**Hand-over note: vertical take-off survey drone**

I visited a coastal research institute that flies from about twenty field stations. It wants 60 aircraft a year. The stations have no runway. The aircraft is an electric fixed-wing drone with four lift rotors for take-off and landing and one propeller for cruise.

**Mission**
- One hour of cruise, plus about three minutes of hover.
- Camera with its gimbal, up to 0.8 kg. The first camera core measures 28 x 20 x 34 mm and weighs 60 g.
- View from the horizon ahead to straight down, and to within 20 degrees of the horizon on either side.

**Limits**
- Take-off mass up to 12 kg.
- Span up to 3 m. Length up to 2.1 m with the rotors turning.
- Packed for a van, no piece longer than 1.3 m.
- Gust and turn loads up to 3 g.
- Vertical landings at 1 m/s on grass or gravel.
- Dust, sun and the odd shower.

**Must fit**
- Their stock of battery packs: six-cell, 22.2 V, 10 Ah, 166 x 69 x 58 mm, 1.35 kg each, with XT90 anti-spark plugs.
- Ground stations on 900 MHz for data and 2.4 GHz for video.

**Handling**
- Two people set it up in 15 minutes without sorting wires.
- Packs are changed with the wing on.
- The scientists alter and mend the aircraft themselves. The stations have glue, saws and small printers, but nowhere to lay up resin laminates.

Cost matters moderately: a middle-priced product, neither a toy nor a defence article.

We have the usual light-aircraft workshop: machining, sheet and wood work, plastics forming, printing, bonding, painting and electronics assembly. Outside suppliers cover castings, mouldings, composites, springs, wire work, circuit boards and drives.

---

Axes: x forward from the middle of the lift rotors, y left, z up from the ground.

**What loads it**

1. **Cases.** At 12 kg the weight is 118 N, and 3 g makes 353 N of wing lift. Stopping from 1 m/s in 9 mm of foam takes 1²/(2 x 0.009) = 56 m/s², or 65 with gravity. That is the mean; foam that stiffens evenly peaks at twice as much, 131.

**Lifting and cruising without one spoiling the other**

2. **Tractor propeller, single tail boom.** A pusher would sit where the boom leaves the pod, so the lift tubes would have to carry the tail. Each would then run from x = 569 to about −1,126, which is 1.7 m and over the packing limit. With the propeller in front, tubes with their mounts are 1,138 mm long and the tail comes off.

3. **Four 457 mm rotors on a 1,070 x 1,000 mm grid.** Hover power goes with 1/diameter, so 305 mm rotors would need 1.5 times as much. The discs pass nearly 120 mm from the propeller's tips and about 110 mm from the trailing edge.

4. **Direct-drive lift motors.** Four at 43 N give 172 N, 1.46 times the weight at 12 kg. Torque goes with thrust, so hover needs about 1.0 x 24.5/43 = 0.57 N m each at 10 kg and 0.68 at 12 kg; the motors give 0.7 rated and 1.0 peak. At 12 kg the rear pair, which carries about 3 percent more, is just past its rating, so the centre of gravity must come at least 4 mm forward, or the motors be larger.

5. **Two packs in parallel, 444 Wh.** Cruise takes 270 Wh. Three minutes of hover at about 60 A take 67 Wh. One pack, 222 Wh, is too little.

**A long wing that fits in a van**

6. **Span 2.70 m, area 0.70 m².** At 12 kg and a lift coefficient of 1.2 it stalls near 15 m/s. A 2.0 m span would have 1.8 times the induced drag. Two halves would each be 1.35 m, too long. Three pieces give a 1,052 mm centre and panels of about 985 mm with their joiners.

7. **Plywood skin.** A carbon laminate would be lighter, but the stations could not mend it. Birch skins of 0.8 mm, grain at 45 degrees, lie over 2 mm ribs and spruce edges. One rotor at full thrust against an idle one twists the wing with 43 x 0.535 = 23 N m. Shear is 23,000/(2 x 5,300 x 0.8) = 2.7 MPa, against an estimated 5 for buckling.

8. **Carbon spars, bent aluminium joiners.** At 3 g an outer panel lifts 95 N, 0.39 m from the joint: 37 N m. The 14 x 3 tube sees 37,000/241 = 154 MPa, against about 240 at yield. Its bend sets the 6 degrees of dihedral.

**Lift tubes that come off by hand**

9. **Carbon tube 25 x 23.** At the front saddle's edge, 43 N x 500 mm over 435 mm³ gives 49 MPa. The cable slot between the saddles is worse: 19.8 N m x 13.3 mm / 3,600 mm⁴ = 73 MPa, which its 2 mm corners can triple. Whether the tube bears that isn't shown: its maker must state the laminate's strength, and a slotted piece be loaded.

10. **Two aluminium saddles a tube.** Lift presses them against the wing. The hardest pull comes from uneven thrust: 43 x 513/155 = 142 N, shared by two M4 thumb screws. Pins enter before the electrical plug and line it up. The screws stay captive in the caps.

**Landing on the belly**

11. **Foam pad and tail skid, no legs.** Legs would hang in the camera's view. The ball clears the ground by 21 mm, and by 12 with the pad pressed 9 mm. The propeller's axis is 104 mm up and its blades reach 180 mm, so the controller parks them level before touchdown, using the motor's encoder.

12. **Packs under a hatch ahead of the wing.** They balance the tail. Their rear 52 mm lies under the wing, so they tilt out through a 71 mm wide window.

**Steering**

13. **V-tail.** It needs two panels and two servos, where a cross tail needs three panels. At 25 m/s an aileron at full throw needs about 383 Pa x 0.025 m² x 0.0515 m x 0.25 = 0.12 N m. Servo and horn arms are both 15 mm, so the servo's 0.2 N m rating reaches the hinge undiminished.

**Camera**

14. **Two-axis gimbal in a belly notch.** Direct-drive motors give 0.05 N m rated. A 0.4 kg ball 5 mm out of balance needs 0.02. A 6800 bearing supports the ball's free side. Four rubber buffers carry the hanger, which is milled from 6061. With 0.8 kg at the ball, a landing's peak gives its post 105 N x 57 mm over about 30 mm³, or 200 MPa: roughly four times what nylon bears, but 6061 yields at about 240.

**Power without loose wires**

15. **Blind-mate plugs at wing, panels, tubes and tail.** Bolting a joint connects it. Each lift side peaks at 76 A behind an 80 A fuse, and the cruise drive at 36 A behind 40 A. Lift cables run inside wing and tubes, tail leads inside the boom. The hatch has nothing tied to it.

**Making 60 a year**

- Pod shells: vacuum-formed polycarbonate halves, with draft toward the seam and rounded cut-outs.
- Bulkheads, trays, thin ribs: laser-cut plywood. Wing skins are also wetted and rolled hot.
- Edges and ailerons: sawn spruce of constant section.
- Cowl, tail, hardpoints: sintered nylon. Moulds would not pay at this volume. Hollow pieces need powder exits.
- Saddles, motor mounts, collars, yoke, gimbal hanger: milled 6061. Coupling, spinner, idler pin: turned.
- Gimbal fork, firewall, mount covers: laser-cut 5052 sheet.
- Belly pad: moulded polyurethane foam.
- Bought: carbon tubes, motors, propellers, servos, hinges, avionics, packs.

**Assembly and service**

1. Lock frames, trays, nose drive and boom socket together, then bond the shells round them.
2. Thread ribs and hardpoints on the spars, fit the wiring, and close with the skins.
3. Build the tail on its cone, fit the boom, and solder and pin its plug.
4. Bond the saddles to each tube on a flat table, so that the rotors stand true. Add mounts, motors and controllers.
5. Press the idler bearing on its pin first, then slide the ball into the fork's open eye. No press force passes through the ball.
6. Fit tail, gimbal, boards, pad and cowl; then packs, wing, tubes and panels; propellers last.

Servos come out under their own covers. Each lift controller comes down with its mount's cover. The receiver comes out through the tail door.

**Check against the brief**

The model doesn't yet have the changes named in this note. The largest is the notch run on through nose and cowl, with the propeller's frame reworked.

| Target | Verdict |
|---|---|
| One hour plus hover | 337 of 444 Wh at 10 kg, with an estimated cruise power; 12 kg takes about 1.3 times as much and leaves no reserve. To be tested at 10 kg; 12 kg needs room for a third pack, or the institute's word on shorter flights, still to be asked |
| 12 kg | 10 kg estimated; to be weighed |
| Span 3 m | Met, 2.70 m |
| Length 2.1 m | Met, 1.89 m over the discs |
| Packed 1.3 m | Met; the pod is longest at 1,155 mm, rotors turned across the tubes |
| Payload 0.8 kg | Not shown: a landing at 1 m/s puts 200 MPa on the hanger's post, against about 240 at yield, and the buffers' bounce may add to it. Work that out, and thicken the post if need be |
| View ahead from the horizon | Missed: from the ball's centre the notch's lip hides the first 25 degrees or so. Before release the notch must run on forward through nose and cowl, and the propeller's frame, which that cuts into, must be worked out anew; the turning blades will still cross the picture, and the institute has yet to say whether it can use that |
| View to the sides | Met, 15 degrees below the horizon against 20 |
| 3 g | Joiner holds; a centre spar working alone would see 103,000/351 = 293 MPa, so the wing needs a load test |
| Landing at 1 m/s | To be tested; on gravel a stone 12 mm proud can strike the ball, which calls for a thicker pad or a guard |
| Dust, sun and showers | To be tested; the cowl's inlets are open, so the boards behind them need a protective coating. The hatch gasket has no rear side, which would leave a gap of over 3 mm above the packs, so foam strips close it under the wing's leading edge, one on the hatch's rear edge and one on each side of the wing seat |
| Set-up in 15 minutes | 16 fasteners, three more for the hatch, and no hand-made wing connection; to be timed |
| Packs changed with wing on | To be tried; lifted level over the front stop, a pack has under 3 mm to the wing |
| Their packs, 900 MHz and 2.4 GHz | Both radio bands met. Packs of the listed size fit, 69 mm in a 71 mm window; measure the stock for scatter and swelling, and widen the window if any bind |
| Mending without laminates | Met for wing skins, thin ribs and small printed pieces; pod shells, tail panels and carbon tubes need spares |
| Middle price | Not costed |

**Weak spots**

- The pad is 74 mm wide at the ground, so a side gust can tip the parked aircraft on to a motor mount. It needs a wider pad, or skids under the mounts.
- The centre of gravity lies an estimated 16 mm behind the rotors' middle, so the rear pair works harder.
- A lift tube rocks at an estimated 14 Hz, which the autopilot's tuning must respect.

design.py (build123d, millimetres) builds the pieces and their assembly, and ends with product, the parts list, where each made piece names the folder of its shop programs. Its other words: bodies: what moves as one, the first standing still; joins: how the copies of a body hold; joints: a tree, each at 0 in the pose drawn; stops: copies that meet at the end of a range; loops: pins that close a linkage; order: each copy with the way it comes from, and how far; show: about six seconds of the product at work; yearly: how many are made in a year; spec: the ratings, loads, sizes and flows of such a product; drives: what moves each axis; tools: tool points with their payload; balances: it walks, flies, swims or balances; harnesses: wires and cables with their ends, holds and runs, cut to length. Part 1 of 4:

FILE: design.py
"""Electric VTOL quadplane: pod and boom, high wing, V-tail, four lift rotors, folding tractor propeller, belly camera.

x points forward, y to the left wing, z up; x = 0 is the middle of the four lift rotors."""
import math
from functools import cache

from build123d import *


SIDES = (1, -1)  # left, right
CORNERS = [(fore, side) for side in SIDES for fore in (1, -1)]
BOND = 0.1  # glue line
PLY = 3
LEAD_IN = 0.5
UP = (Align.CENTER, Align.CENTER, Align.MIN)
DOWN = (Align.CENTER, Align.CENTER, Align.MAX)
CLEAR = {2: 2.4, 2.5: 2.9, 3: 3.4, 4: 4.5, 5: 5.5}  # clearance holes
INSERT_L = {3: 4, 4: 6}
PILOT = 1.7  # for 2.2 tapping screws

# Pod. Rows: x, bottom, top, half width, height of the widest line, fullness below and above it (0 round, 1 square)
POD = [(-700, 127.1, 162.9, 17.9, 145, 0, 0), (-600, 124.1, 159.9, 17.9, 142, 0, 0), (-500, 121, 158, 18, 139, 0, 0),
       (-420, 117, 161, 21, 137, 0.2, 0), (-350, 111, 165, 26, 134, 0.5, 0.05), (-275, 99, 170, 34, 130, 0.7, 0.2),
       (-210, 85, 176, 43, 126, 0.8, 0.3), (-80, 52, 187, 60, 114, 0.9, 0.35), (25, 30, 189, 68, 106, 0.9, 0.3),
       (90, 23, 185, 70, 104, 0.9, 0.3), (210, 16, 180, 70, 102, 0.9, 0.25), (300, 25, 172, 66, 100, 0.9, 0.2),
       (380, 43, 155, 55, 101, 0.85, 0.1), (412, 57, 144, 43, 102, 0.6, 0.05), (444, 80, 128, 24, 104, 0, 0)]
POD_WALL, POD_SEAM = 1.5, 0.16  # the halves are bonded along the centre line
FRAME_INSET = 1.66  # frames stand a glue line inside the shell
DRAFT = 0.025
POD_FRONT, POD_REAR = 380, -664
NOSE_X, THRUST_Z = 444, 104
TRIM_R = 8.5
NOTCH = [(205, 10), (236, 66), (277, 66), (345, 10)]  # camera notch, seen from the side
VENT, VENT_D = (120, 55), 6.5
SIDE_SEAM_X, SIDE_SEAM = 25, (1, 0.3)  # fine seam along each side, from here to the cowl: wide, deep
PUCK_X, PUCK_Z, PUCK_D, PUCK_H = -431, 158, 50, 10
PLINTH_X, PLINTH_Z, PLINTH_L, PLINTH_TOP = -324, 162, 16, 173
STALK_X, STALK_Y, STALK_FOOT, STALK_Z = 193, -45.5, 158, 170  # the video aerial stands on the right shoulder, beside the hatch
AERIAL_BOSS_D, AERIAL_BOSS_T = 12, 8
SMA_D, SMA_L, SMA_HEX, SMA_MATE = 6.35, 17, 8, 6  # SMA bulkhead socket, thread 1/4-36
PAD_X, PAD_L, PAD_W = 108, 176, 116
DRAIN, DRAIN_D, DRAIN_L = (58, 36), 4, 28
COWL_SCREW_X, COWL_SCREW_Z = 387, (76, 120)
INLET_X, INLET = 430, (20, 22)  # ram air for the cruise motor, in the cowl's top

# Inside the pod
BULKHEAD_X = {"front": 200, "main": 27, "rear": -153, "boom": -348}
TAB_W = 30
KEEL_W, KEEL_T, KEEL_END, LONGERON_Y = 20, 1.2, -430, 25
NOSE_RAIL_Y, NOSE_RAIL_END, NOSE_RAIL_TAB, DECK_PEG, DECK_PEG_D = 55, 300, (62, 89, 3, 12), (270, 60), 3  # tab: y, z, wide, high
RAIL_Z, RAIL_Y, RAIL_TIES, RAIL_LANES = 98, (37, 66), (66, 172), (42.5, 54)  # cable rails beside the packs
BATTERY_TRAY_Z, AVIONICS_TRAY_Z, RADIO_TRAY_Z, DECK_Z = 35, 93, 110, 111
DECK_X, NOSE_RING_X = (246, 369), 365
RADIO_TRAY_END = -225
PACK, PACK_X, PACK_PAD_T = (166, 69, 58), 116, 2
PACK_LEAD, LEAD_SLOT_W = (-24, 19), 15  # where a pack's lead leaves its front face: off centre, above the middle
PACK_STOP_Z, END_PAD, END_PAD_Z = 108, (20, 60, 3), 97
RIBBON_W, RIBBON_T, RIBBON_LOOP = 15, 0.4, 60
STRAP_X, STRAP_W, STRAP_T = (97, 160), 20, 1.2
OPENING = 35.5  # half width of the openings in wing seat and hatch frame
SEAT_T, SEAT_END = 5, -225
HATCH_X, HATCH_L, HATCH_TILT = 88, 246, 2.6
HATCH_SCREWS = [(50, 42.3), (50, -42.3), (236, 0)]  # along and across the hatch
HATCH_WINDOW = [(0, OPENING), (176, OPENING), (213, 28.5), (228, 22)]  # the packs tilt out through it, with the wing on
HATCH_LIP = (1.5, 7)
HATCH_BOW = (125, 11)  # the frame is deeper where the nose narrows it: from, deep
GASKET_T, GASKET_ROOM, GASKET_W = 2, 1.4, 3.5
HATCH_STRIP, SEAT_STRIP_Y, SEAT_STRIP_W, STRIP_SQUEEZE = (4.5, 80, 12), 39, 6, 0.5  # foam under the wing's leading edge
BOARD, BOARD_X, BOARD_HOLES, BOARD_CORNER = (108, 70, 1.6), -45, (98, 60), 3
BOARD_SOCKETS = {"lower pack": (46, -7), "upper pack": (46, 7), "left lift": (11, 14), "right lift": (11, -14), "cruise": (11, 0),
                 "wing": (-38, 0), "signals": (-48, 10), "power": (-48, -12), "tail": (-38, 23), "nose": (-38, -23)}  # J1 to J10
LEAD_PITCH = 14  # of the AWG10 pairs that are soldered to the board
PINS = {"wing": "M1 M2 RTN_L +6V_AIL_L AIL_L GND M3 M4 RTN_R +6V_AIL_R AIL_R GND +5V_AIR SCL SDA".split(),
        "signals": "RX TX THROTTLE SDA SCL AIL_R M4 M3 AIL_L M2 M1 SBUS RUD_R RUD_L GND".split(),
        "power": "+5V +5V CURRENT VOLTAGE GND GND".split(),  # Pixhawk power port
        "tail": "+6V_RUD_L RUD_L GND +6V_RUD_R RUD_R GND +5V_RX SBUS GND".split(),
        "nose": "THROTTLE RTN_C TX RX +12V_CAM GND +12V_VID GND".split()}
FEEDS = {"left lift": "VBAT_L", "right lift": "VBAT_R", "cruise": "VBAT_C"}  # each behind its own fuse
STANDOFF_H = 6
AUTOPILOT, AUTOPILOT_X, DAMPING_T = (39, 54, 16), -124, 3
MODULE_HOLES = 46  # between the two ears of radio, video transmitter and gimbal controller
RADIO, RADIO_X = (38, 26, 12), -186
VIDEO, VIDEO_X = (38, 30, 12), 263
CONTROLLER, CONTROLLER_X = (38, 28, 9), 301
CRUISE_ESC, CRUISE_ESC_AT = (56, 22, 12), (280, 48)
DECK_SLOT_X = 330
FIREWALL_X, FIREWALL_D, FIREWALL_PCD, FIREWALL_RING, AIR_WAY_D, MOTOR_VENT_PCD = 424, 60, 52, 8, 51, 30

# Cruise drive: motor face with four M3 on a 25 mm circle; 14 inch folding propeller with 8 mm roots on 3 mm pins
CRUISE_D, CRUISE_L, MOTOR_PCD, SHAFT_D = 42, 46, 25, 6
YOKE_X, YOKE, YOKE_CORNER, YOKE_ANGLE = 452, (68, 16, 12), 5, 23
FOLD_R, ROOT_W, ROOT_SLOT, HEEL = 28, 8, 8.2, 5.6
BLADE_L, FOLD_NOW, FOLD_FULL = 152, 15, 47  # fully folded, a blade stays clear of the cowl's corners
SPINNER_D, SPINNER_L, SPINNER_BORE, SPINNER_SKIRT = 48, 45, 36, 13
SPINNER_HOLLOW, SPINNER_SEAT = (6.05, 22), 36  # pilot on the shaft and its depth; height of the screw's seat
SPINNER_WAIST, SPINNER_TIP = (16, 22), 4

# Wing. Section: corners as shares of the chord, from the trailing edge along the underside and back over the top
FOIL = [(1, 0), (0.08, 0), (0, 0.028), (0.06, 0.074), (0.165, 0.096), (0.33, 0.102), (0.565, 0.082)]
FOIL_RADII = [24, 4, 18, 150, 320, 540]
NOSE_RUN, TAIL_RUN = 4.4, 9.2  # by which the sharp corners lie outside the chord
SEAM = 8  # from the nose corner to the rebates in which the skins begin
SKIN = 0.8  # three-ply birch, grain at 45 degrees to the span
WING_Z, BREAK_Y, DIHEDRAL = 172, 526, 6
PANEL_START, PANEL_END, TIP_CAP = 3.4, 822, 8
CENTRE = ((0, 85, -264), (BREAK_Y, 78, -189))  # span, leading edge, trailing edge
OUTER = ((0, 78, -189), (PANEL_END, 59, -138))
AILERON_AT, AILERON_L, AILERON_CHORD, AILERON_LINK, AILERON_REACH = 450, 485, 51.5, 392, 66
PITOT_AT, PITOT_D, PITOT_L, PITOT_Z, SENSOR_X = 383, 3, 76, 8, 36
BAY_X, BAY, BAY_COVER, BAY_SCREWS = 27, (33, 17), (38, 34), 26  # of the airspeed sensor, under the right panel

# Inside the wing
SPAR_Z, CENTRE_SPAR_D, OUTER_SPAR_D, SPAR_BORE = 11.3, 18, 16, 14.2  # telescoping tubes, bored to slide on 14
OUTER_SPAR = (8, 704)
REAR_SPAR_X, REAR_SPAR_Z, REAR_SPAR_D = -112, 7.5, 10
JOINER_D, JOINER_WALL, JOINER_LEG, JOINER_R = 14, 3, 155, 70
CENTRE_RIBS = dict(zip("ABCDEFGH", range(80, 470, 49)))
OUTER_RIBS = dict(zip("ABCDEFGHIJKL", (80, 140, 202, 260, 318, 406, 465, 524, 583, 641, 699, 756)))
RIB_T, RIB_SHORT = 2, 14  # ribs end at the edge strip
NOSE_LAP = {CENTRE: 18, OUTER: 13.5}  # from the nose corner to where the skins leave the nose strip
NOSE_STRIPS = {CENTRE: (263.2, 525.5), OUTER: (412.9, 818)}  # middle, length
EDGE_STRIPS = {"Centre": (CENTRE, 264, 526), "Outer": (OUTER, 105, 200), "Tip": (OUTER, 758.5, 126)}
RIB_RIM, RIB_WINDOWS = 4, ((-102, -14), (32, 56))
ROOT_RIB_Y, ROOT_RIB_T = 24, 14
WING_BOLT_X, BOLT_SEAT, BOLT_SLEEVE_D, WING_INSERT = (20, -138), 12, 8, (7, 10)
WING_DOWEL_X, WING_DOWEL_L, WING_DOWEL_OUT = -163, 24, 15  # the dowels enter 6 before the plug
WING_PLUG, WING_PLUG_X, WING_PLUG_H = (44, 26), -76, 18
PLUG_EARS, PLUG_EAR_Z, PLUG_SCREWS = (60, 10, 2.5), 3.5, 53
BRIDGE_SCREW_Y = 39.5
BLOCK_W, SPAR_SHORT, FUNNEL_D = 52, 7, 18.6
END_RIB_T = 20
TONGUE_X, TONGUE, TONGUE_Z, LOCK_Y = -88, (18, 22, 7), 4, 512
PANEL_PLUG, PANEL_PLUG_X, PANEL_PLUG_Z = (20, 12, 9), -27, 11

# Control surfaces
HINGE_GAP, HINGE_D, HINGE_L = 0.75, 2.5, 14
AILERON_HINGES = (-200, 0, 200)
AILERON_SPAR_W = 10
SERVO, SERVO_MID = (30, 29, 10), (-7, -18)  # thin wing servo; its middle, from where the arm crosses the output
SERVO_FACE = SERVO[2] / 2
COVER, COVER_MID, COVER_SCREWS = (54, 48, 0.8), (-7, -14.5), (45, 39)
ARM_L, ARM_T, LINK_PIN = 15, 1.6, 1.6
CLEVIS_FORK, CLEVIS_L = 14, 20

# Lift tubes and motor mounts: 5012 motors with four M3 on a 25 mm circle; rotor hubs with a 4 mm pilot and two M3 at 12 mm
ROTOR_X, ROTOR_Y, TUBE_Z = 535, 500, 154
TUBE_D, TUBE_BORE = 25, 23
ROTOR_D, ROTOR_ANGLES, HUB_T, HUB_PLATE_T, HUB_SCREWS, HUB_THREAD = 457, (-5, 105, 75, -42), 5.6, 2, 12, 5
SADDLE_X, SADDLE_L, SADDLE_W, SADDLE_SCREWS = (22, -133), 26, 50, 40
CAP_R, EAR_T = 14.5, 5
SADDLE_PIN, SADDLE_PIN_D, SADDLE_PIN_L, SADDLE_PIN_IN = (-8, 20), 4, 16, 7  # enters the wing before the plug
THUMB_D, THUMB_H, THUMB_L, THUMB_THREAD, THUMB_NECK = 9, 12, 30, 10, 3
DUCT, DUCT_X, DUCT_H = (16, 11), -58, 9
CUP_D, CUP_H, CUP_WALL, CUP_ROOF = 58, 30, 2.5, 3
CUP_LUG, CUP_SCREW_R, CUP_COVER_T = 34, 24.5, 1
SLEEVE_D, SLEEVE_END, SLEEVE_BORE, TUBE_STOP, WIRE_WAY = 29, 83, 25.1, 33, 20
SLIT_W, SLIT_L, PIN_SCREW_X = 2, 30, 43
PHASE_SLOT, PHASE_SLOT_Y = (14, 8), 20
LAMP_W, LAMP_H = 16, 11
COLLAR_D, COLLAR_L, COLLAR_LUG, COLLAR_LUG_H, COLLAR_SCREW_Y, COLLAR_SLIT = 34, 20, 25, 14, 20.5, 1.5
COLLAR_GROOVE = (3, 1)  # wide, deep
MOTOR_D, MOTOR_H, MOTOR_BASE_D, MOTOR_BASE_T, STATOR_D, STATOR_H, MOTOR_SEAT_D = 57, 29, 49, 4, 50, 12, 18
LIFT_ESC, ESC_SCREWS = (30, 22, 7), 22

# Tail, measured along the boom from TAIL's origin
BOOM_TILT, BOOM_D, BOOM_BORE = 1.7, 35, 33
SOCKET_D, SOCKET_BORE, SOCKET_FRONT, SOCKET_TOOTH = 32, 30, 160, 6
BAND_X, BAND_L, BAND_D = -165, 38, 37
SPIGOT_D, SPIGOT_FRONT, SPIGOT_REAR, COUPLING_BORE, BOOM_SCREW = 29.9, 55, 30, 22.5, 22
KEY_D, KEY_L, TAIL_PLUG_L = 3, 6, 12
KEY_AT = {"boom": 9, "plug": SPIGOT_FRONT - TAIL_PLUG_L / 2, "socket": SPIGOT_FRONT + 9}  # pins in one line clock boom, plug and socket
CONE_FRONT, CONE_END, CONE_WALL = -354, -626, 1.5
CONE = [(CONE_END, -14, 8, 7, -2, 0, 0), (-612, -30, 14, 14, -3, 0.1, 0), (-585, -42, 17, 19, -4, 0.2, 0),
        (-550, -46, 17.5, 21, -4, 0.3, 0), (-510, -40, 17.5, 21, -3, 0.2, 0), (-440, -20, 17.5, 18, 0, 0, 0),
        (-400, -17.5, 17.5, 17.5, 0, 0, 0), (CONE_FRONT, -17.5, 17.5, 17.5, 0, 0, 0)]
SKID_X, SKID_L, SKID_W, SKID_Z, SKID_SCREWS, SKID_SEAT = -548, 70, 22, -56, 28, -49
DOOR, DOOR_AT, DOOR_SEAT = (30, 22), (-550, -17), 20.2
WHIP_X, WHIP_FOOT = -400, 11
CONE_SEAM = (-580, -18, 50)  # seam of the rear cap: x, z, lean
ROOT_BLOCK_Z = -2
RECEIVER, RECEIVER_Z = (13, 22, 5), -7  # under the rear root block, behind the door
UPPER_WHIP = [(0, 27), (3, 40), (13, 60), (22, 76)]
LOWER_WHIP = [(0, -27), (-6, -34), (-30, -41), (-55, -50), (-75, -66), (-79, -77)]
FIN_ANGLE, FIN_THICK, FIN_WALL = 36, 0.1, 1
FIN = ((22, -451, -620), (385, -535, -620))  # span, leading edge, trailing edge
FIN_WEB, FIN_WEB_T = ((-514, 130), (-557, 368)), 1.2  # shear web beyond the spar
FLAP_CHORD = (56, 30)
FLAP_LINK, FLAP_REACH, FLAP_HINGES = 120, 48, (-75, 60, 190)
FIN_ROD_D, FIN_RODS, FIN_ROD_START, FIN_WIRE_X = 8, ((-495, 125), (-547, 60)), 8, -522  # x and length

# Gimbal, measured from the middle of the ball
GIMBAL_X, GIMBAL_Z, LOOK_DOWN = 268, 55, 30
BALL_D, BALL_FLAT, BALL_WALL, BALL_FACE = 68, 28, 1.8, 29
WINDOW_D, WINDOW_T, WINDOW_X = 34, 1.5, 26.5
CAMERA, BALL_SCREW_Z = (28, 20, 34), 24
TORQUER_D, TORQUER_H, TORQUER_PCD, TORQUER_BORE = 35, 15, 20, 7
FORK_T, FORK_HALF, FORK_BASE, FORK_W, FORK_BEND, FORK_HOLE = 2, 29, 40, 28, 3, 12.2
FORK_WIRE_X, FORK_WIRE_D = 28, 6
FORK_MOUTH_R = 1  # leads the idler pin into the fork's open eye
IDLER_SCREWS, IDLER_FLANGE_D, IDLER_FLANGE_T, IDLER_BODY_D, IDLER_BORE = 18, 24, 1.5, 12, 6
BEARING, IDLER_SEAT_D, BALL_SEAT_D = (10, 19, 5), 10.01, 19.05  # ball bearing 6800 on a k6 seat, bonded into a milled seat in the ball
HANGER_Z, HANGER_T, HANGER_TOP_T, HANGER_W, HANGER_TIE = 98, 3, 5, 30, 26
DAMPERS, DAMPER_X, DAMPER_D, DAMPER_H, LEDGE_W, LEDGE_T = (56, 104), 262, 8, 12, 12, 3
ROLL, ROLL_STOP_R, ROLL_STOP_W, PEG_D, PEG_R, PEG_ANGLES = 75, 22, 3.8, 3, 17.3, (21, 249)  # stops 5 degrees past the ranges save the wires
HANGER_X = FORK_BASE + FORK_T + TORQUER_H  # behind the ball
LEDGE_Z = HANGER_Z - DAMPER_H

# Places of the main groups
TAIL = Pos(-500, 0, 139) * Rot(0, BOOM_TILT, 0)
HATCH = Pos(HATCH_X, 0, WING_Z) * Rot(0, HATCH_TILT, 0)
GIMBAL = Pos(GIMBAL_X, 0, GIMBAL_Z)
BALL = GIMBAL * Rot(0, LOOK_DOWN, 0)
FORK = GIMBAL * Rot(0, 180, 0)  # its x points aft, to the roll motor
ALONG_X, ALONG_Y, FLIP = Rot(0, 90, 0), Rot(-90, 0, 0), Rot(180, 0, 0)  # turn a piece's z to +x, +y, -z
PROPELLER = Pos(YOKE_X, 0, THRUST_Z) * ALONG_X * Rot(0, 0, 90 + YOKE_ANGLE)
WING = Pos(0, 0, WING_Z)
AILERON_SWEEP = math.degrees(math.atan((OUTER[1][2] - OUTER[0][2]) / PANEL_END))
FLAP_SLOPE = (FLAP_CHORD[0] - FLAP_CHORD[1]) / (FIN[1][0] - FIN[0][0])


def edges_at(plan, span):
    """Leading and trailing edge of a straight-tapered panel."""
    (a, *inner), (b, *outer) = plan
    return [p + (q - p) * (span - a) / (b - a) for p, q in zip(inner, outer)]


def panel(side):
    return WING * Pos(0, side * BREAK_Y, 0) * Rot(side * DIHEDRAL, 0, 0)


def fin(side):
    return TAIL * Rot(side * FIN_ANGLE, 0, 0)


def aileron_hinge(span, side=1):
    """In the outer panel: y lies along the hinge line."""
    return Pos(edges_at(OUTER, span)[1] + AILERON_CHORD, side * span, SERVO_FACE) * Rot(0, 0, -side * AILERON_SWEEP)


def flap_hinge(side=1):
    """In the tail panel, at the pushrod: y lies along the hinge line."""
    x = FIN[0][2] + FLAP_CHORD[0] - FLAP_SLOPE * (FLAP_LINK - FIN[0][0])
    return Pos(x, side * FLAP_LINK, 0) * Rot(0, 0, side * math.degrees(math.atan(FLAP_SLOPE)))


def mount(fore, side):
    return Pos(fore * ROTOR_X, side * ROTOR_Y, TUBE_Z) * Rot(0, 0, 90 - 90 * fore)


def around(diameter, count, start=45):
    return [Rot(0, 0, start + 360 * k / count) * Pos(diameter / 2, 0, 0) for k in range(count)]


def grid(pitch, middle=(0, 0)):
    return [(middle[0] + i * pitch[0] / 2, middle[1] + j * pitch[1] / 2) for i, j in CORNERS]


# ---------------------------------------------------------------- Lofted bodies

def station(rows, x, inset=0):
    """A row of a body at any x, on fair curves through the given rows, inset square to the skin."""
    k = min(max(sum(row[0] <= x for row in rows) - 1, 0), len(rows) - 2)
    step = rows[k + 1][0] - rows[k][0]
    t = (x - rows[k][0]) / step

    def slope(j, i):
        spans = [(b[0] - a[0], b[i] - a[i]) for a, b in zip(rows[max(j - 1, 0):j + 1], rows[max(j, 1):j + 2])]
        return sum(rise / run ** 2 for run, rise in spans) / sum(1 / run for run, _ in spans)

    row = []
    for i, inward in enumerate((1, -1, -1, 0, 0, 0), 1):
        a, rise, p, q = rows[k][i], rows[k + 1][i] - rows[k][i], step * slope(k, i), step * slope(k + 1, i)
        square, cube = 3 * rise - 2 * p - q, p + q - 2 * rise
        lean = (p + 2 * square * t + 3 * cube * t * t) / step
        row.append(a + p * t + square * t * t + cube * t ** 3 + inward * inset * math.hypot(1, lean))
    return row[:4] + [full * (1 + inset / row[2]) for full in row[4:]]


def quarters(rows, x, inset):
    """Bezier points (y, z) of a section's lower and upper quarter, from the centre line outward."""
    bottom, top, half, mid, *fullness = station(rows, x, inset)
    curves = []
    for z, full in zip((bottom, top), fullness):
        a, b, c = 0.33 + 0.5 * full, 0.63 + 0.37 * full, 0.145 * (1 - full)
        shares = (0, 0), (a, DRAFT * a), (b, c + DRAFT * full), (1 - c, 1 - b + DRAFT * full), (1, 1 - a), (1, 1)
        curves.append([(half * u, z + (mid - z) * v) for u, v in shares])
    return curves


def half_width(x, z, inset=FRAME_INSET):
    """Of the pod at that place."""
    points = quarters(POD, x, inset)[z > station(POD, x)[3]]
    low, high = 0, 1
    for _ in range(30):
        t = (low + high) / 2
        y, height = (sum(math.comb(5, k) * t ** k * (1 - t) ** (5 - k) * p[i] for k, p in enumerate(points)) for i in (0, 1))
        low, high = (t, high) if abs(height - points[0][1]) < abs(z - points[0][1]) else (low, t)
    return y


def former(rows, x, inset=0, sides=SIDES):
    """A section as a flat sketch: its x is the aircraft's y, its y the aircraft's z."""
    lower, upper = quarters(rows, x, inset)
    with BuildSketch() as sketch:
        with BuildLine():
            for side in sides:
                for points in (lower, upper):
                    Bezier(*[(side * y, z) for y, z in points])
            if len(sides) == 1:
                Line(lower[0], upper[0])
        make_face()
    return sketch.sketch


@cache
def hull(start, end, inset=0, sides=SIDES, wall=0, tail=False):
    """The pod or the tail cone between two stations: solid, or a shell of that wall."""
    rows = CONE if tail else POD
    count = max(round((end - start) / (13 if tail else 20)), 4)
    sections = []
    for x in (start + (end - start) * k / count for k in range(count + 1)):
        face = former(rows, x, inset, sides)
        sections.append(Plane.YZ.offset(x) * (face - former(rows, x, inset + wall, sides) if wall else face))
    with BuildPart() as body:
        loft(sections)
    return body.part


def rod(diameter, length, bore=0):
    with BuildPart() as part:
        Cylinder(diameter / 2, length, align=UP)
        if bore:
            Hole(bore / 2)
    return part.part


def mirrored(piece):
    with BuildPart() as part:
        add(piece)
        mirror(about=Plane.XZ, mode=Mode.REPLACE)
    return part.part


def plate(sketch, thickness=PLY):
    with BuildPart() as part:
        extrude(sketch, thickness, dir=(0, 0, 1))
    return part.part


# ---------------------------------------------------------------- Pod

def flat_cut(x, z, length):
    """A flat trimmed into the pod's back, seen from the side."""
    with BuildSketch() as sketch:
        with Locations((x, z + 15)):
            RectangleRounded(length + 2 * TRIM_R, 30, TRIM_R)
    return sketch.sketch


def pod_openings():
    """What is trimmed from the shells, seen from the side."""
    hatch_end = (HATCH * Pos(HATCH_L + TRIM_R, 0, -0.3)).position
    with BuildSketch() as sketch:
        Polygon(*NOTCH[::-1], align=None)
        fillet(sketch.vertices().group_by(Axis.Y)[-1], TRIM_R)
        with BuildSketch() as top:  # wing seat and hatch
            Polygon((CENTRE[0][2] - 16, WING_Z - 0.3), (HATCH_X, WING_Z - 0.3), (hatch_end.X, hatch_end.Z),
                    (hatch_end.X, 205), (CENTRE[0][2] - 16, 205), align=None)
            fillet([v for v in top.vertices() if abs(v.X - HATCH_X) > 1], TRIM_R)
        add(flat_cut(PUCK_X, PUCK_Z - BOND, PUCK_D - 4))
        add(flat_cut(PLINTH_X, PLINTH_Z - BOND, PLINTH_L))
    return sketch.sketch


def stalk_notch(grow=0):
    """Round the video aerial's boss, seen from the side."""
    with BuildSketch() as sketch:
        with Locations((STALK_X, STALK_FOOT + 10)):
            RectangleRounded(AERIAL_BOSS_D + 0.2 + 2 * grow, 20 + 2 * grow, 2.2 + grow)
    return sketch.sketch


@cache
def pod_shell():
    with BuildPart() as seam:
        with BuildSketch(Plane.XZ):
            with Locations((POD_FRONT, THRUST_Z)):
                SlotCenterToCenter(2 * (POD_FRONT - SIDE_SEAM_X), SIDE_SEAM[0])
        extrude(amount=-80)
        add(hull(0, 400, SIDE_SEAM[1]), mode=Mode.SUBTRACT)
    with BuildPart() as shell:
        add(hull(POD[0][0], 400, 0, (1,), POD_WALL))
        split(bisect_by=Plane.YZ.offset(POD_REAR))
        split(bisect_by=Plane.ZX.offset(POD_SEAM / 2))
        split(bisect_by=Plane.YZ.offset(POD_FRONT), keep=Keep.BOTTOM)
        extrude(Plane.XZ * pod_openings(), 100, both=True, mode=Mode.SUBTRACT)
        add(seam.part, mode=Mode.SUBTRACT)
        with Locations(Plane.XZ * Pos(*VENT)):
            Cylinder(VENT_D / 2, 200, mode=Mode.SUBTRACT)
        with Locations(TAIL * Pos(BAND_X + BOOM_SCREW, 0, 0) * ALONG_Y):  # round the head of the boom's screw
            Cylinder(VENT_D / 2, 200, mode=Mode.SUBTRACT)
    return shell.part


def make_pod_shell_left():
    with BuildPart() as shell:
        add(pod_shell())
        with Locations(DRAIN):
            Cylinder(DRAIN_D / 2 + BOND, BATTERY_TRAY_Z, align=UP, mode=Mode.SUBTRACT)
    return shell.part


def make_pod_shell_right():
    with BuildPart() as shell:
        add(mirrored(pod_shell()))
        extrude(Plane.XZ * stalk_notch(0.15), 100, mode=Mode.SUBTRACT)
    return shell.part


KEEL_STRIPS = {"A": (BULKHEAD_X["main"] + PLY, BULKHEAD_X["front"]), "B": (BULKHEAD_X["rear"] + PLY, BULKHEAD_X["main"]),
               "C": (BULKHEAD_X["boom"] + PLY, BULKHEAD_X["rear"]), "D": (KEEL_END, BULKHEAD_X["boom"])}


def seam_strip(start, end):
    """Lies over the belly's seam, so that both shells lap on to it"""
    with BuildPart() as strip:
        add(hull(start, end, FRAME_INSET, wall=KEEL_T))
        with BuildSketch(Plane.XZ):
            Polygon((start - 1, 0), (end + 1, 0), *[(x, station(POD, x)[3]) for x in (end + 1, start - 1)], align=None)
        extrude(amount=KEEL_W / 2, both=True, mode=Mode.INTERSECT)
    return strip.part


def make_keel_strip(letter):
    return seam_strip(*KEEL_STRIPS[letter])  # its ends space the bulkheads


def bulkhead(x, top, windows, slots, open_top=False):
    """windows: width, bottom, top; slots: heights of the trays that are tabbed in"""
    with BuildSketch() as sketch:
        add(former(POD, x, FRAME_INSET))
        with Locations((0, top + 25)):
            Rectangle(200, 50, mode=Mode.SUBTRACT)
        for width, low, high in windows:
            with BuildSketch(mode=Mode.SUBTRACT) as window:
                add(former(POD, x, 9))
                with Locations((0, (low + high) / 2)):
                    Rectangle(width, high - low, mode=Mode.INTERSECT)
                fillet([v for v in window.vertices() if min(abs(v.Y - low), abs(v.Y - high)) < 0.01], 4)
        if open_top:
            with Locations((0, top)):
                Rectangle(2 * OPENING + 2, 30, mode=Mode.SUBTRACT)
        with Locations(*[(0, z + PLY / 2) for z in slots]):
            Rectangle(TAB_W + 0.2, PLY + 0.2, mode=Mode.SUBTRACT)
    return plate(sketch.sketch)


def make_front_bulkhead():
    x, sill = BULKHEAD_X["front"] + PLY, 104
    top = (HATCH * Pos(x + 1 - HATCH_X, 0, -GASKET_ROOM - SEAT_T)).position.Z
    y, z, wide, high = NOSE_RAIL_TAB
    with BuildPart() as part:
        add(bulkhead(x, top, [(24, 45, 72), (140, sill, 152)], [BATTERY_TRAY_Z], open_top=True))
        with BuildSketch():  # stops the upper pack
            with Locations((8, sill)):
                RectangleRounded(44, 2 * (PACK_STOP_Z - sill), 2)
        extrude(amount=PLY)
        with BuildSketch():
            with Locations((PACK_LEAD[0], sill)):  # the lower pack's lead lifts out of this slot
                SlotOverall(52, LEAD_SLOT_W, rotation=90)
            with Locations(*[(side * y, z) for side in SIDES]):
                Rectangle(wide + 0.2, high + 0.2)
        extrude(amount=PLY, mode=Mode.SUBTRACT)
    return part.part


def make_main_bulkhead():
    return bulkhead(BULKHEAD_X["main"], WING_Z - SEAT_T, [(140, 52, 85), (140, 108, 158)], [BATTERY_TRAY_Z, AVIONICS_TRAY_Z])


def make_rear_bulkhead():
    return bulkhead(BULKHEAD_X["rear"], WING_Z - SEAT_T, [(140, 124, 158)], [AVIONICS_TRAY_Z, RADIO_TRAY_Z])


def make_boom_bulkhead():
    x = BULKHEAD_X["boom"]
    with BuildSketch() as sketch:
        add(former(POD, x, FRAME_INSET))
        with Locations((0, (TAIL * Pos(x + PLY / 2 - TAIL.position.X, 0, 0)).position.Z)):
            Circle(SOCKET_D / 2 + BOND, mode=Mode.SUBTRACT)
            with Locations((0, SOCKET_D / 2)):  # this tooth clocks and stops the boom socket
                Rectangle(SOCKET_TOOTH, 3)
    return plate(sketch.sketch)


NOTCH_RISE = Vector(NOTCH[1][0] - NOTCH[0][0], 0, NOTCH[1][1] - NOTCH[0][1])
NOTCH_WALL = Plane((NOTCH[0][0], 0, NOTCH[0][1]), (0, 1, 0), Vector(0, 1, 0).cross(NOTCH_RISE)).offset(-PLY)


def make_notch_wall():
    """Sloping rear wall of the camera notch; its U-shaped cut-out, open at the top, lets cooling air in to the packs."""
    floor, top = 10.8, NOTCH_RISE.length - 6
    rim = []
    for up in (floor + 1.6, floor + 4, floor + 9, floor + 18, floor + 32, top):
        place = NOTCH_WALL.from_local_coords((0, up, PLY))
        rim.append((half_width(place.X, place.Z), up))
    with BuildSketch() as sketch:
        with BuildLine():
            Polyline((0, top), (0, floor), *rim, close=True)
        make_face()
        mirror(about=Plane.YZ)
        with Locations((0, top)):
            RectangleRounded(96, 2 * (top - floor - 9), 34, mode=Mode.SUBTRACT)
    return plate(sketch.sketch)


def tray_outline(start, end, z, tabs):
    stations = [start + (end - start) * k / 6 for k in range(7)]
    rim = [(x, min(half_width(x, z), half_width(x, z + PLY))) for x in stations]
    with BuildSketch() as sketch:
        with BuildLine():
            for side in SIDES:
                Spline(*[(x, side * y) for x, y in rim])
            for x, y in (rim[0], rim[-1]):
                Line((x, y), (x, -y))
        make_face()
        for x in tabs:
            with Locations((x, 0)):
                Rectangle(2 * PLY, TAB_W)
    return sketch.sketch


def make_battery_tray():
    start, end = BULKHEAD_X["main"] + PLY, BULKHEAD_X["front"]
    with BuildSketch() as sketch:
        with Locations(((start + end) / 2, 0)):
            Rectangle(end - start, PACK[1] + 8)
            Rectangle(end - start + 2 * PLY, TAB_W)
        with Locations(*[(x, side * (PACK[1] / 2 + 5)) for x in STRAP_X for side in SIDES]):
            Rectangle(STRAP_W + 1, 10, mode=Mode.SUBTRACT)
    return plate(sketch.sketch)


def make_cable_rail():
    """Guides the packs from the side, and carries two lanes of cables in ties"""
    start, end = BULKHEAD_X["main"] + PLY, BULKHEAD_X["front"]
    with BuildSketch() as sketch:
        with Locations((start, RAIL_Y[0])):
            Rectangle(end - start, RAIL_Y[1] - RAIL_Y[0], align=Align.MIN)
        with Locations(*[(x, y + 6.5) for x in RAIL_TIES for y in RAIL_LANES]):
            SlotOverall(16, 3, mode=Mode.SUBTRACT)
    return plate(sketch.sketch)


BOARD_POSTS = grid(BOARD_HOLES, (BOARD_X, 0))
RADIO_POSTS = [(RADIO_X + k * MODULE_HOLES / 2, 0) for k in SIDES]
DECK_POSTS = [(x, side * MODULE_HOLES / 2) for x in (VIDEO_X, CONTROLLER_X) for side in SIDES]
DAMPER_PLACES = grid(DAMPERS, (DAMPER_X, 0))


def make_avionics_tray():
    ends = BULKHEAD_X["rear"] + PLY, BULKHEAD_X["main"]
    with BuildSketch() as sketch:
        add(tray_outline(*ends, AVIONICS_TRAY_Z, ends))
        with Locations(*BOARD_POSTS):
            Circle(CLEAR[3] / 2, mode=Mode.SUBTRACT)
        with Locations((BOARD_X, 0)):
            RectangleRounded(74, 60, 10, mode=Mode.SUBTRACT)
    return plate(sketch.sketch)


def make_radio_tray():
    with BuildSketch() as sketch:
        add(tray_outline(RADIO_TRAY_END, BULKHEAD_X["rear"], RADIO_TRAY_Z, [BULKHEAD_X["rear"]]))
        with Locations(*RADIO_POSTS):
            Circle(CLEAR[3] / 2, mode=Mode.SUBTRACT)
    return plate(sketch.sketch)


def make_nose_deck():
    with BuildSketch() as sketch:
        add(tray_outline(*DECK_X, DECK_Z, []))
        with Locations(*DECK_POSTS):
            Circle(CLEAR[3] / 2, mode=Mode.SUBTRACT)
        with Locations(*[(DECK_PEG[0], side * DECK_PEG[1]) for side in SIDES]):
            Circle(DECK_PEG_D / 2 + BOND, mode=Mode.SUBTRACT)
        with Locations((DECK_SLOT_X, 0)):
            SlotOverall(28, 12, rotation=90, mode=Mode.SUBTRACT)
    return plate(sketch.sketch)


@cache
def make_nose_rail_left():
    """Tabbed into the front bulkhead and bonded to the shell; it carries the deck, and the gimbal's dampers stand on its ledges"""
    start, floor, inner = BULKHEAD_X["front"] + PLY, LEDGE_Z - LEDGE_T, (DAMPERS[1] - LEDGE_W) / 2
    y, z, wide, high = NOSE_RAIL_TAB
    with BuildPart() as rail:
        with BuildSketch(Plane.XZ):
            Polygon((start, floor), (NOSE_RAIL_END, floor), (NOSE_RAIL_END, DECK_Z), (DECK_X[0], DECK_Z), (start, z + high / 2), align=None)
        extrude(amount=-80)
        add(hull(start - 20, NOSE_RAIL_END + 20, FRAME_INSET + 1.5), mode=Mode.SUBTRACT)
        with Locations((DECK_X[0], NOSE_RAIL_Y, DECK_Z)):
            Box(NOSE_RAIL_END - DECK_X[0], 20, 1.5, align=(Align.MIN, Align.MIN, Align.MAX))
        with Locations((start, y - wide / 2, floor)):
            Box(PLY, 20, high, align=Align.MIN)
            Box(NOSE_RAIL_END - start, 20, LEDGE_T, align=Align.MIN)
        with Locations(*[(x, inner, floor) for x, _ in DAMPER_PLACES[:2]]):
            Box(LEDGE_W, 30, LEDGE_T, align=(Align.CENTER, Align.MIN, Align.MIN))
        with BuildSketch(*[Plane.YZ.offset(x) for x, _ in DAMPER_PLACES[:2]]):  # gussets
            Polygon((inner + LEDGE_W, LEDGE_Z), (72, LEDGE_Z), (72, DECK_Z - 2), align=None)
        extrude(amount=1.5, both=True)
        add(hull(start - 20, NOSE_RAIL_END + 20, FRAME_INSET), mode=Mode.INTERSECT)
        with Locations((start, y, z)):
            Box(2 * PLY, wide, high)
        with Locations((*DECK_PEG, DECK_Z)):
            Cylinder(DECK_PEG_D / 2, PLY - LEAD_IN, align=UP)
        with Locations(*[(*place, LEDGE_Z) for place in DAMPER_PLACES[:2]]):
            Hole(CLEAR[3] / 2, LEDGE_T)
    return rail.part


def make_nose_rail_right():
    return mirrored(make_nose_rail_left())


def make_longeron():
    """Carries the battery tray on the belly"""
    start, end = BULKHEAD_X["main"] + PLY + 12, BULKHEAD_X["front"]
    belly = [(x, station(POD, x, FRAME_INSET)[0] + 1.1) for x in (start + (end - start) * k / 6 for k in range(7))]
    with BuildPart() as part:
        with BuildSketch(Plane.XZ):
            with BuildLine():
                Spline(*belly)
                Polyline(belly[-1], (end, BATTERY_TRAY_Z), (start, BATTERY_TRAY_Z), belly[0])
            make_face()
            with Locations(*[(x, BATTERY_TRAY_Z) for x in STRAP_X]):
                Rectangle(STRAP_W + 2, 5, mode=Mode.SUBTRACT)
        extrude(amount=4, both=True)
    return part.part


def both_sides(half):
    """A symmetric outline from its (x, half width) rows."""
    with BuildSketch() as sketch:
        Polygon(*[(x, -y) for x, y in half], *half[::-1], align=None)
    return sketch.sketch


WING_BOLTS = [(x, side * ROOT_RIB_Y) for side in SIDES for x in WING_BOLT_X]
WING_DOWELS = [(WING_DOWEL_X, side * ROOT_RIB_Y) for side in SIDES]
BRIDGE_SCREWS = [(WING_PLUG_X, side * BRIDGE_SCREW_Y) for side in SIDES]
BRIDGE_Z = WING_Z - SEAT_T


def make_wing_seat():
    """Frame under the wing: four M5 inserts with their heads below, and two 6 mm dowels"""
    with BuildPart() as seat:
        with Locations(((SEAT_END + HATCH_X - 0.4) / 2, 0, WING_Z)):
            Box(HATCH_X - 0.4 - SEAT_END, 160, SEAT_T, align=DOWN)
        with Locations((WING_PLUG_X, 0, WING_Z)):
            Box(26, 160, SEAT_T + 6, align=DOWN)
        with Locations((sum(WING_BOLT_X) / 2, 0, WING_Z)):  # deeper rails from bolt to bolt
            Box(WING_BOLT_X[0] - WING_BOLT_X[1] + 13, 160, SEAT_T + 3, align=DOWN)
        add(hull(-240, 100, FRAME_INSET), mode=Mode.INTERSECT)
        for window in ([(BULKHEAD_X["main"] + PLY, OPENING), (100, OPENING)], [(-130, 29), (-100, OPENING), (10, OPENING)],
                       [(-214, 14), (-158, 20)]):
            extrude(both_sides(window), 200, mode=Mode.SUBTRACT)
        with Locations((WING_PLUG_X, 0, BRIDGE_Z)):
            Box(12.4, 2 * BRIDGE_SCREW_Y + 8.4, 10, align=UP, mode=Mode.SUBTRACT)
        with Locations(*[(x, y, BRIDGE_Z) for x, y in BRIDGE_SCREWS]):
            Hole(2)
        with Locations(*[(x, y, WING_Z) for x, y in WING_BOLTS]):
            Cylinder(6.5, WING_INSERT[1], align=DOWN)
            Hole(WING_INSERT[0] / 2 - 0.05)
        with Locations(*[(x, y, WING_Z) for x, y in WING_DOWELS]):
            Cylinder(6, WING_DOWEL_L - WING_DOWEL_OUT + 1.5, align=DOWN)
            Hole(3.05, WING_DOWEL_L - WING_DOWEL_OUT)
    return seat.part


def make_socket_bridge():
    """Holds the wing socket across the seat"""
    with BuildPart() as bridge:
        with BuildSketch():
            RectangleRounded(12, 2 * BRIDGE_SCREW_Y + 8, 2)
            RectangleRounded(WING_PLUG[0] + 10, WING_PLUG[1] + 10, 3)
            Rectangle(WING_PLUG[0] + 0.3, WING_PLUG[1] + 0.3, mode=Mode.SUBTRACT)
            with GridLocations(1, 2 * BRIDGE_SCREW_Y, 1, 2):
                Circle(CLEAR[3] / 2, mode=Mode.SUBTRACT)
        extrude(amount=2.5)
    return bridge.part


def aerial_seat():
    """Room for an SMA bulkhead socket under a boss whose top is z = 0; the hexagon keeps it from turning"""
    with BuildPart() as room:
        Cylinder(3.3, AERIAL_BOSS_T, align=DOWN)
        with BuildSketch(Plane.XY.offset(-AERIAL_BOSS_T)):
            RegularPolygon(SMA_HEX / 2 + 0.15, 6, major_radius=False)
        extrude(amount=-8)
    return room.part


def make_hatch_frame():
    """Carries the video aerial, so that the hatch comes away with nothing tied to it."""
    with BuildPart() as boss:
        extrude(Plane.XZ.offset(-STALK_Y - AERIAL_BOSS_D / 2 - BOND) * stalk_notch(), 20)
        add(hull(80, 360), mode=Mode.INTERSECT)
        with Locations((STALK_X, STALK_Y, STALK_FOOT + 2.2)):
            Cylinder(AERIAL_BOSS_D / 2, 20, align=UP)
        split(bisect_by=Plane.XY.offset(STALK_Z), keep=Keep.BOTTOM)
    with BuildPart() as frame:
        with BuildSketch(Plane(HATCH).offset(-GASKET_ROOM)):
            with Locations((HATCH_L / 2 + 6, 0)):
                Rectangle(HATCH_L + 12, 160)
            add(both_sides(HATCH_WINDOW), mode=Mode.SUBTRACT)
            with Locations(*HATCH_SCREWS):
                Circle(2, mode=Mode.SUBTRACT)
        extrude(amount=-HATCH_BOW[1])
        with Locations(HATCH * Pos(0, 0, -GASKET_ROOM - SEAT_T)):
            Box(2 * HATCH_BOW[0], 160, HATCH_BOW[1], align=DOWN, mode=Mode.SUBTRACT)
        add(hull(80, 360, FRAME_INSET), mode=Mode.INTERSECT)
        add(boss.part)
        with Locations((STALK_X, STALK_Y, STALK_Z)):
            add(aerial_seat(), mode=Mode.SUBTRACT)
    return frame.part


def make_hatch_gasket():
    with BuildSketch() as sketch:
        add(both_sides(HATCH_WINDOW))
        offset(amount=GASKET_W)
        add(both_sides(HATCH_WINDOW), mode=Mode.SUBTRACT)
        with Locations((0.5 - GASKET_W, 0)):  # no rear side: the packs come out there
            Rectangle(2 * GASKET_W, 100, mode=Mode.SUBTRACT)
    return plate(sketch.sketch, GASKET_T)


def make_hatch_strip():
    return block(HATCH_STRIP, 1)  # on the hatch's rear edge, pressed against the wing's nose


def make_seat_strip():
    """Wedge between the wing seat and the rising underside of the wing's nose, beside the packs' opening"""
    back, nose = foil_corners(CENTRE, SEAT_STRIP_Y, 0)[1:3]
    front = HATCH_X - HATCH_STRIP[0]
    rise = (front - back.X) * nose.Y / (nose.X - back.X)
    with BuildPart() as strip:
        with BuildSketch(Plane.XZ):
            Polygon((back.X, 0), (front, 0), (front, rise + STRIP_SQUEEZE), (back.X, STRIP_SQUEEZE), align=None)
        extrude(amount=SEAT_STRIP_W / 2, both=True)
    return strip.part


def make_hatch():
    with BuildPart() as room:
        extrude(Plane(HATCH).offset(-1) * both_sides([(max(x, 3), y - 0.5 - HATCH_LIP[0]) for x, y in HATCH_WINDOW]), 30)
        add(hull(80, 360, POD_WALL), mode=Mode.INTERSECT)
    with BuildPart() as hatch:
        with BuildSketch(Plane(HATCH * Plane.XZ.location)) as side_view:
            Rectangle(HATCH_L + TRIM_R - 0.7, 30, align=Align.MIN)
            fillet(side_view.vertices().group_by(Axis.X)[-1], TRIM_R - 0.3)
        extrude(amount=80, both=True)
        add(hull(80, 360), mode=Mode.INTERSECT)
        add(room.part, mode=Mode.SUBTRACT)
        extrude(Plane.XZ.offset(-STALK_Y - AERIAL_BOSS_D / 2 - 0.4) * stalk_notch(0.4), 20, mode=Mode.SUBTRACT)
        with Locations(*[HATCH * Pos(HATCH_WINDOW[1][0] / 2, side * (OPENING - 0.5 - HATCH_LIP[0] / 2), 0) for side in SIDES]):
            Box(HATCH_WINDOW[1][0] - 8, *HATCH_LIP, align=DOWN)  # lips that locate and stiffen it
        with Locations(*[HATCH * Pos(x, y, 0) for x, y in HATCH_SCREWS]):
            Cylinder(3.1, GASKET_ROOM, align=DOWN)  # stops that set the gasket's squeeze
        with Locations(*[HATCH * Pos(x, y, 2.5) for x, y in HATCH_SCREWS]):
            Cylinder(3.2, 30, align=UP, mode=Mode.SUBTRACT)
            Hole(CLEAR[3] / 2)
    return hatch.part


def make_aerial_plinth():
    with BuildPart() as plinth:
        extrude(Plane.XZ * flat_cut(PLINTH_X, PLINTH_Z, PLINTH_L - 0.3), 30, both=True)
        add(hull(PLINTH_X - 30, PLINTH_X + 30), mode=Mode.INTERSECT)
        with Locations((PLINTH_X, 0, PLINTH_TOP)):
            Cylinder(AERIAL_BOSS_D / 2, PLINTH_TOP - PLINTH_Z - 1, align=DOWN)
            add(aerial_seat(), mode=Mode.SUBTRACT)
    return plinth.part


PAD_ROWS = ((0, 62, 42), (4, 40, 24), (13, 20, 9), (25, 4, 1), (38, 0, 0))  # height, shorter, narrower


def cushion():
    with BuildPart() as body:
        for z, shorter, narrower in PAD_ROWS:
            with BuildSketch(Plane.XY.offset(z)):
                with Locations((PAD_X + shorter / 8, 0)):
                    RectangleRounded(PAD_L - shorter, PAD_W - narrower, 26)
        loft()
        with Locations(DRAIN):
            Hole(DRAIN_D / 2 + BOND)
    return body.part


def pad_seat():
    return hull(-20, 240, -0.15)


def make_belly_pad():
    """Soft polyurethane foam with a moulded skin, bonded to the belly. It gives about 9 mm in a landing at 1 m/s."""
    with BuildPart() as pad:
        add(cushion())
        add(pad_seat(), mode=Mode.SUBTRACT)
    return pad.part


def cowl_screws():
    """On the seats of their heads, square to the skin."""
    places = []
    for side in SIDES:
        for z in COWL_SCREW_Z:
            y = half_width(COWL_SCREW_X, z, 0)
            normal = (y - half_width(COWL_SCREW_X + 1, z, 0), side, y - half_width(COWL_SCREW_X, z + 1, 0))
            places.append(Plane((COWL_SCREW_X, side * y, z), z_dir=normal).offset(-0.4).location)
    return places


def make_nose_frame():
    """Ring in the pod's mouth, with a cage that carries the firewall on four through-bolted posts; air passes between them"""
    neck = FIREWALL_X - FIREWALL_RING
    with BuildPart() as frame:
        add(hull(NOSE_RING_X, neck + 3, FRAME_INSET, wall=2))
        with BuildPart():
            add(hull(neck - 10, neck + 10, FRAME_INSET + 1))
            with Locations((neck + 1, 0, THRUST_Z)):
                Box(2.5, 120, 120, mode=Mode.INTERSECT)
        with Locations(Pos(FIREWALL_X, 0, THRUST_Z) * ALONG_X):
            Cylinder(FIREWALL_D / 2, FIREWALL_RING, align=DOWN)
            Cylinder(AIR_WAY_D / 2, 30, mode=Mode.SUBTRACT)
            with Locations(*around(FIREWALL_PCD, 4, 0)):
                Cylinder(4.4, FIREWALL_RING + 3, align=DOWN)
                Hole(CLEAR[3] / 2, FIREWALL_RING + 1)
        with BuildSketch(Plane.YZ.offset(neck) * Pos(0, THRUST_Z)):  # pockets of the nuts
            with Locations(*around(FIREWALL_PCD, 4, 0)):
                RegularPolygon(2.85, 6, major_radius=False, rotation=30)
        extrude(amount=-4, mode=Mode.SUBTRACT)
        with Locations((404, 0, THRUST_Z)):  # cooling air
            Box(16, 36, 160, mode=Mode.SUBTRACT)
        with Locations((NOSE_RING_X, 0, DECK_Z + PLY / 2)):  # slots that take the deck's front edge
            Box(2 * (DECK_X[1] - NOSE_RING_X), 160, PLY + 0.2, mode=Mode.SUBTRACT)
        with Locations(*[place * Pos(0, 0, -2) for place in cowl_screws()]):
            Cylinder(4.5, 5, align=DOWN)
            Cylinder(2, 12, mode=Mode.SUBTRACT)
    return frame.part


def make_nose_cowl():
    with BuildPart() as cowl:
        add(hull(POD_FRONT + 0.4, NOSE_X, wall=POD_WALL))
        with Locations(*cowl_screws()):
            Cylinder(3.1, 3, align=UP, mode=Mode.SUBTRACT)
            Cylinder(CLEAR[3] / 2, 8, mode=Mode.SUBTRACT)
        with BuildSketch():  # air inlets
            with Locations(*[(400, side * 11) for side in SIDES]):
                SlotOverall(12, 6)
        extrude(amount=THRUST_Z, mode=Mode.SUBTRACT)
        with BuildSketch(Plane.XY.offset(THRUST_Z)):
            with Locations((INLET_X, 0)):
                RectangleRounded(*INLET, 4)
        extrude(amount=THRUST_Z, mode=Mode.SUBTRACT)
    return cowl.part


# ---------------------------------------------------------------- Cruise drive

def make_firewall():
    """Aluminium, in the inlet's air: it draws heat from the motor's face"""
    with BuildSketch() as sketch:
        Circle(FIREWALL_D / 2)
        Circle(5.5, mode=Mode.SUBTRACT)
        with Locations(*around(MOTOR_PCD, 4), *around(FIREWALL_PCD, 4, 0)):
            Circle(CLEAR[3] / 2, mode=Mode.SUBTRACT)
        with Locations(*around(MOTOR_VENT_PCD, 4, 0)):
            Circle(4, mode=Mode.SUBTRACT)
        for k in range(4):
            SlotArc(CenterArc((0, 0), AIR_WAY_D / 2 - 2.5, 90 * k + 22, 46), 5, mode=Mode.SUBTRACT)
    return plate(sketch.sketch)


def make_cruise_motor():
    """Outrunner in a fixed can, which its fan blows through; leads and encoder at the back"""
    with BuildPart() as can:
        Cylinder(CRUISE_D / 2, CRUISE_L, align=DOWN)
        chamfer(can.edges().filter_by(GeomType.CIRCLE), 1)
        Hole(4.05, CRUISE_L - 4)
        with Locations(*around(MOTOR_PCD, 4)):
            Hole(1.5, 6)
        with Locations(*around(MOTOR_VENT_PCD, 4, 0)):
            Hole(4)
        with Locations((0, 0, -CRUISE_L)):
            Cylinder(9, 4, align=DOWN)
    return can.part


SHAFT_SHOULDER = YOKE_X - YOKE[2] / 2 - FIREWALL_X
SHAFT_END = 12  # beyond the yoke's middle

def make_cruise_shaft():
    with BuildPart() as shaft:
        with Locations((0, 0, -YOKE[2] / 2)):
            Cylinder(4, SHAFT_SHOULDER + CRUISE_L - 4.1, align=DOWN)
            Cylinder(SHAFT_D / 2 - 0.01, YOKE[2] / 2 + SHAFT_END, align=UP)
        chamfer(shaft.edges().group_by(Axis.Z)[-1], 0.3)
        with Locations((0, SHAFT_D / 2, 0)):  # flat for the set screw
            Box(SHAFT_D, 1, 8, mode=Mode.SUBTRACT)
        with Locations((0, 0, SHAFT_END)):
            Hole(1.5, 10)
    return shaft.part


def make_yoke():
    with BuildPart() as yoke:
        Box(*YOKE)
        fillet(yoke.edges().filter_by(Axis.Y), YOKE_CORNER)
        with GridLocations(2 * (FOLD_R - HEEL) + 20, 1, 2, 1):
            Box(20, ROOT_SLOT, 20, mode=Mode.SUBTRACT)
        Hole(SHAFT_D / 2)
        with Locations(*[Pos(k * FOLD_R, 0, 0) * ALONG_Y for k in SIDES]):
            Hole(1.55)
        with Locations(ALONG_Y):
            Cylinder(2, YOKE[1], align=UP, mode=Mode.SUBTRACT)  # M4 set screw
    return yoke.part


def make_blade_pin():
    """Shoulder screw: the blade and both cheeks bear on its ground shank."""
    with BuildPart() as pin:
        add(make_screw(3, YOKE[1], 5, 2))
        Cylinder(1, YOKE[1] + 4, align=DOWN)
    return pin.part


def spinner_profile():
    with BuildLine() as line:
        ThreePointArc((SPINNER_TIP, SPINNER_L), SPINNER_WAIST, (SPINNER_D / 2, 0))
    return line.line


def make_spinner():
    with BuildPart() as spinner:
        with BuildSketch(Plane.XZ):
            with BuildLine():
                add(spinner_profile())
                Polyline((SPINNER_D / 2, 0), (0, 0), (0, SPINNER_L), (SPINNER_TIP, SPINNER_L))
            make_face()
        revolve()
        Hole(SPINNER_BORE / 2, SPINNER_SKIRT)
        Hole(SPINNER_HOLLOW[0] / 2, SPINNER_HOLLOW[1])
        with Locations((0, 0, SPINNER_L)):
            CounterBoreHole(CLEAR[3] / 2, 3, SPINNER_L - SPINNER_SEAT)
        Box(60, YOKE[1] + 0.2, SPINNER_SKIRT, align=UP, mode=Mode.SUBTRACT)
    return spinner.part


def blade(rows, hand=1):
    """A propeller blade along x. Rows: radius, chord, thickness, angle."""
    with BuildPart() as part:
        for radius, chord, thickness, angle in rows:
            with BuildSketch(Plane.YZ.offset(radius) * Rot(0, 0, hand * angle)):
                with BuildLine():
                    for up in (0.85, -0.5):
                        Bezier((hand * chord / 2, 0), (hand * chord / 2, up * thickness), (0, up * thickness), (-hand * chord / 2, 0))
                make_face()
        loft()
    return part.part


def make_folding_blade():
    """Open, along x; the heels of its root meet the yoke's floor at both ends of the fold."""
    with BuildPart() as part:
        with BuildSketch(Plane.XZ):
            Circle(HEEL - 0.2)
            with Locations((7, 0)):
                Rectangle(14, 8)
            for angle, align in ((0, Align.MIN), (FOLD_FULL, Align.MAX)):
                with Locations(Rot(0, 0, angle)):
                    Rectangle(HEEL - 0.02, 4, align=(Align.MAX, align))
        extrude(amount=ROOT_W / 2, both=True)
        add(blade([(11, 8, 5, 45), (30, 19, 4.5, 38), (58, 30, 3.8, 29), (90, 29, 3, 22), (125, 21, 2, 17), (BLADE_L, 8, 1, 14)]))
        with Locations(ALONG_Y):
            Hole(1.55)
    return part.part


# ---------------------------------------------------------------- Wing

def foil_corners(plan, span, inset):
    """The section's sharp corners (x, z), inset from the outside."""
    front, back = edges_at(plan, span)
    chord = front + NOSE_RUN - back + TAIL_RUN
    points = [Vector(front + NOSE_RUN - u * chord, h * chord) for u, h in FOIL]
    normals = [Vector(0, 0, 1).cross(b - a).normalized() for a, b in zip(points, points[1:] + points[:1])]
    return [p + (normals[k - 1] + normals[k]) * (inset / (1 + normals[k - 1].dot(normals[k]))) for k, p in enumerate(points)]


def skin_line(plan, span, inset, upper):
    """Corners and radii of one skin, from the trailing edge to its rebate in the nose strip."""
    outside, corners = foil_corners(plan, span, 0), foil_corners(plan, span, inset)
    radii, inward = [radius - inset for radius in FOIL_RADII], Vector(0, 0, inset if upper else -inset)
    aft = (outside[3 if upper else 1] - outside[2]).normalized()
    seam = outside[2] + aft * (SEAM + BOND) - aft.cross(inward)
    fore = (outside[-1 if upper else 1] - outside[0]).normalized()
    edge = outside[0] + fore * (TAIL_RUN / fore.X) + fore.cross(inward)
    return ([edge, *corners[:2:-1], seam], radii[:1:-1]) if upper else ([edge, corners[1], seam], radii[:1])


NOSE_SLOPES = [math.atan2(FOIL[k][1] - FOIL[2][1], FOIL[k][0]) for k in (1, 3)]
NOSE_HALF, NOSE_TILT = (NOSE_SLOPES[1] - NOSE_SLOPES[0]) / 2, math.degrees(sum(NOSE_SLOPES) / 2)
TAIL_SLOPE = FOIL[-1][1] / (1 - FOIL[-1][0])


def nose_section(plan):
    """The leading edge with a rebate for each skin; the origin is the section's sharp corner."""
    radius, sin, cos = FOIL_RADII[1], math.sin(NOSE_HALF), math.cos(NOSE_HALF)
    upper = [(-run * cos - inset * sin, run * sin - inset * cos)
             for run, inset in ((radius * cos / sin, 0), (SEAM, 0), (SEAM, SKIN + BOND), (NOSE_LAP[plan], SKIN + BOND))]
    lower = [(x, -z) for x, z in upper]
    with BuildSketch() as sketch:
        with BuildLine():
            Polyline(*upper, *lower[::-1])
            ThreePointArc(lower[0], (radius - radius / sin, 0), upper[0])
        make_face()
    return sketch.sketch


def nose_place(plan, side):
    middle = NOSE_STRIPS[plan][0]
    a, b = (Vector(p.X, side * span, p.Y) for span in (middle, middle + side) for p in foil_corners(plan, span, 0)[2:3])
    return Plane(a, (b - a).cross(Vector(0, 0, 1)), b - a).location * Rot(90, 0, 0) * Rot(0, NOSE_TILT, 0)


def make_nose_strip(plan):
    with BuildPart() as strip:
        extrude(Plane.XZ * nose_section(plan), NOSE_STRIPS[plan][1] / 2, both=True)
    return strip.part


PITOT_HOLE = nose_place(OUTER, -1).inverse() * Pos(edges_at(OUTER, PITOT_AT)[0], -PITOT_AT, PITOT_Z) * ALONG_X


def make_outer_nose_strip_right():
    with BuildPart() as strip:
        add(make_nose_strip(OUTER))
        with Locations(PITOT_HOLE):
            Hole(PITOT_D / 2 + BOND, 20)
    return strip.part


def edge_sweep(plan):
    return math.atan((plan[1][2] - plan[0][2]) / plan[1][0])


def edge_section(name):
    """The wedge on which the skins end, square to the trailing edge"""
    square, runs = math.cos(edge_sweep(EDGE_STRIPS[name][0])), (3, RIB_SHORT - BOND)
    return [(run * square, SKIN + BOND) for run in runs] + [(run * square, (run + TAIL_RUN) * TAIL_SLOPE - SKIN - BOND) for run in runs[::-1]]


def edge_place(name, side):
    plan, middle, _ = EDGE_STRIPS[name]
    return Pos(edges_at(plan, middle)[1], side * middle, 0) * Rot(0, 0, -side * math.degrees(edge_sweep(plan)))


def make_edge_strip(name):
    with BuildPart() as strip:
        with BuildSketch(Plane.XZ):
            Polygon(*edge_section(name), align=None)
        extrude(amount=EDGE_STRIPS[name][2] / 2, both=True)
    return strip.part


def skin(plan, start, end, upper, openings):
    with BuildPart() as part:
        for span in (start + (end - start) * k / 4 for k in range(5)):
            with BuildSketch(Plane.XZ.offset(-span)):
                with BuildLine():
                    faces = [skin_line(plan, span, inset, upper) for inset in (0, SKIN)]
                    for points, radii in faces:
                        FilletPolyline(*points, radius=radii)
                    for k in (0, -1):
                        Line(faces[0][0][k], faces[1][0][k])
                make_face()
        loft(ruled=True)
        extrude(openings, 50, both=True, mode=Mode.SUBTRACT)
    return part.part
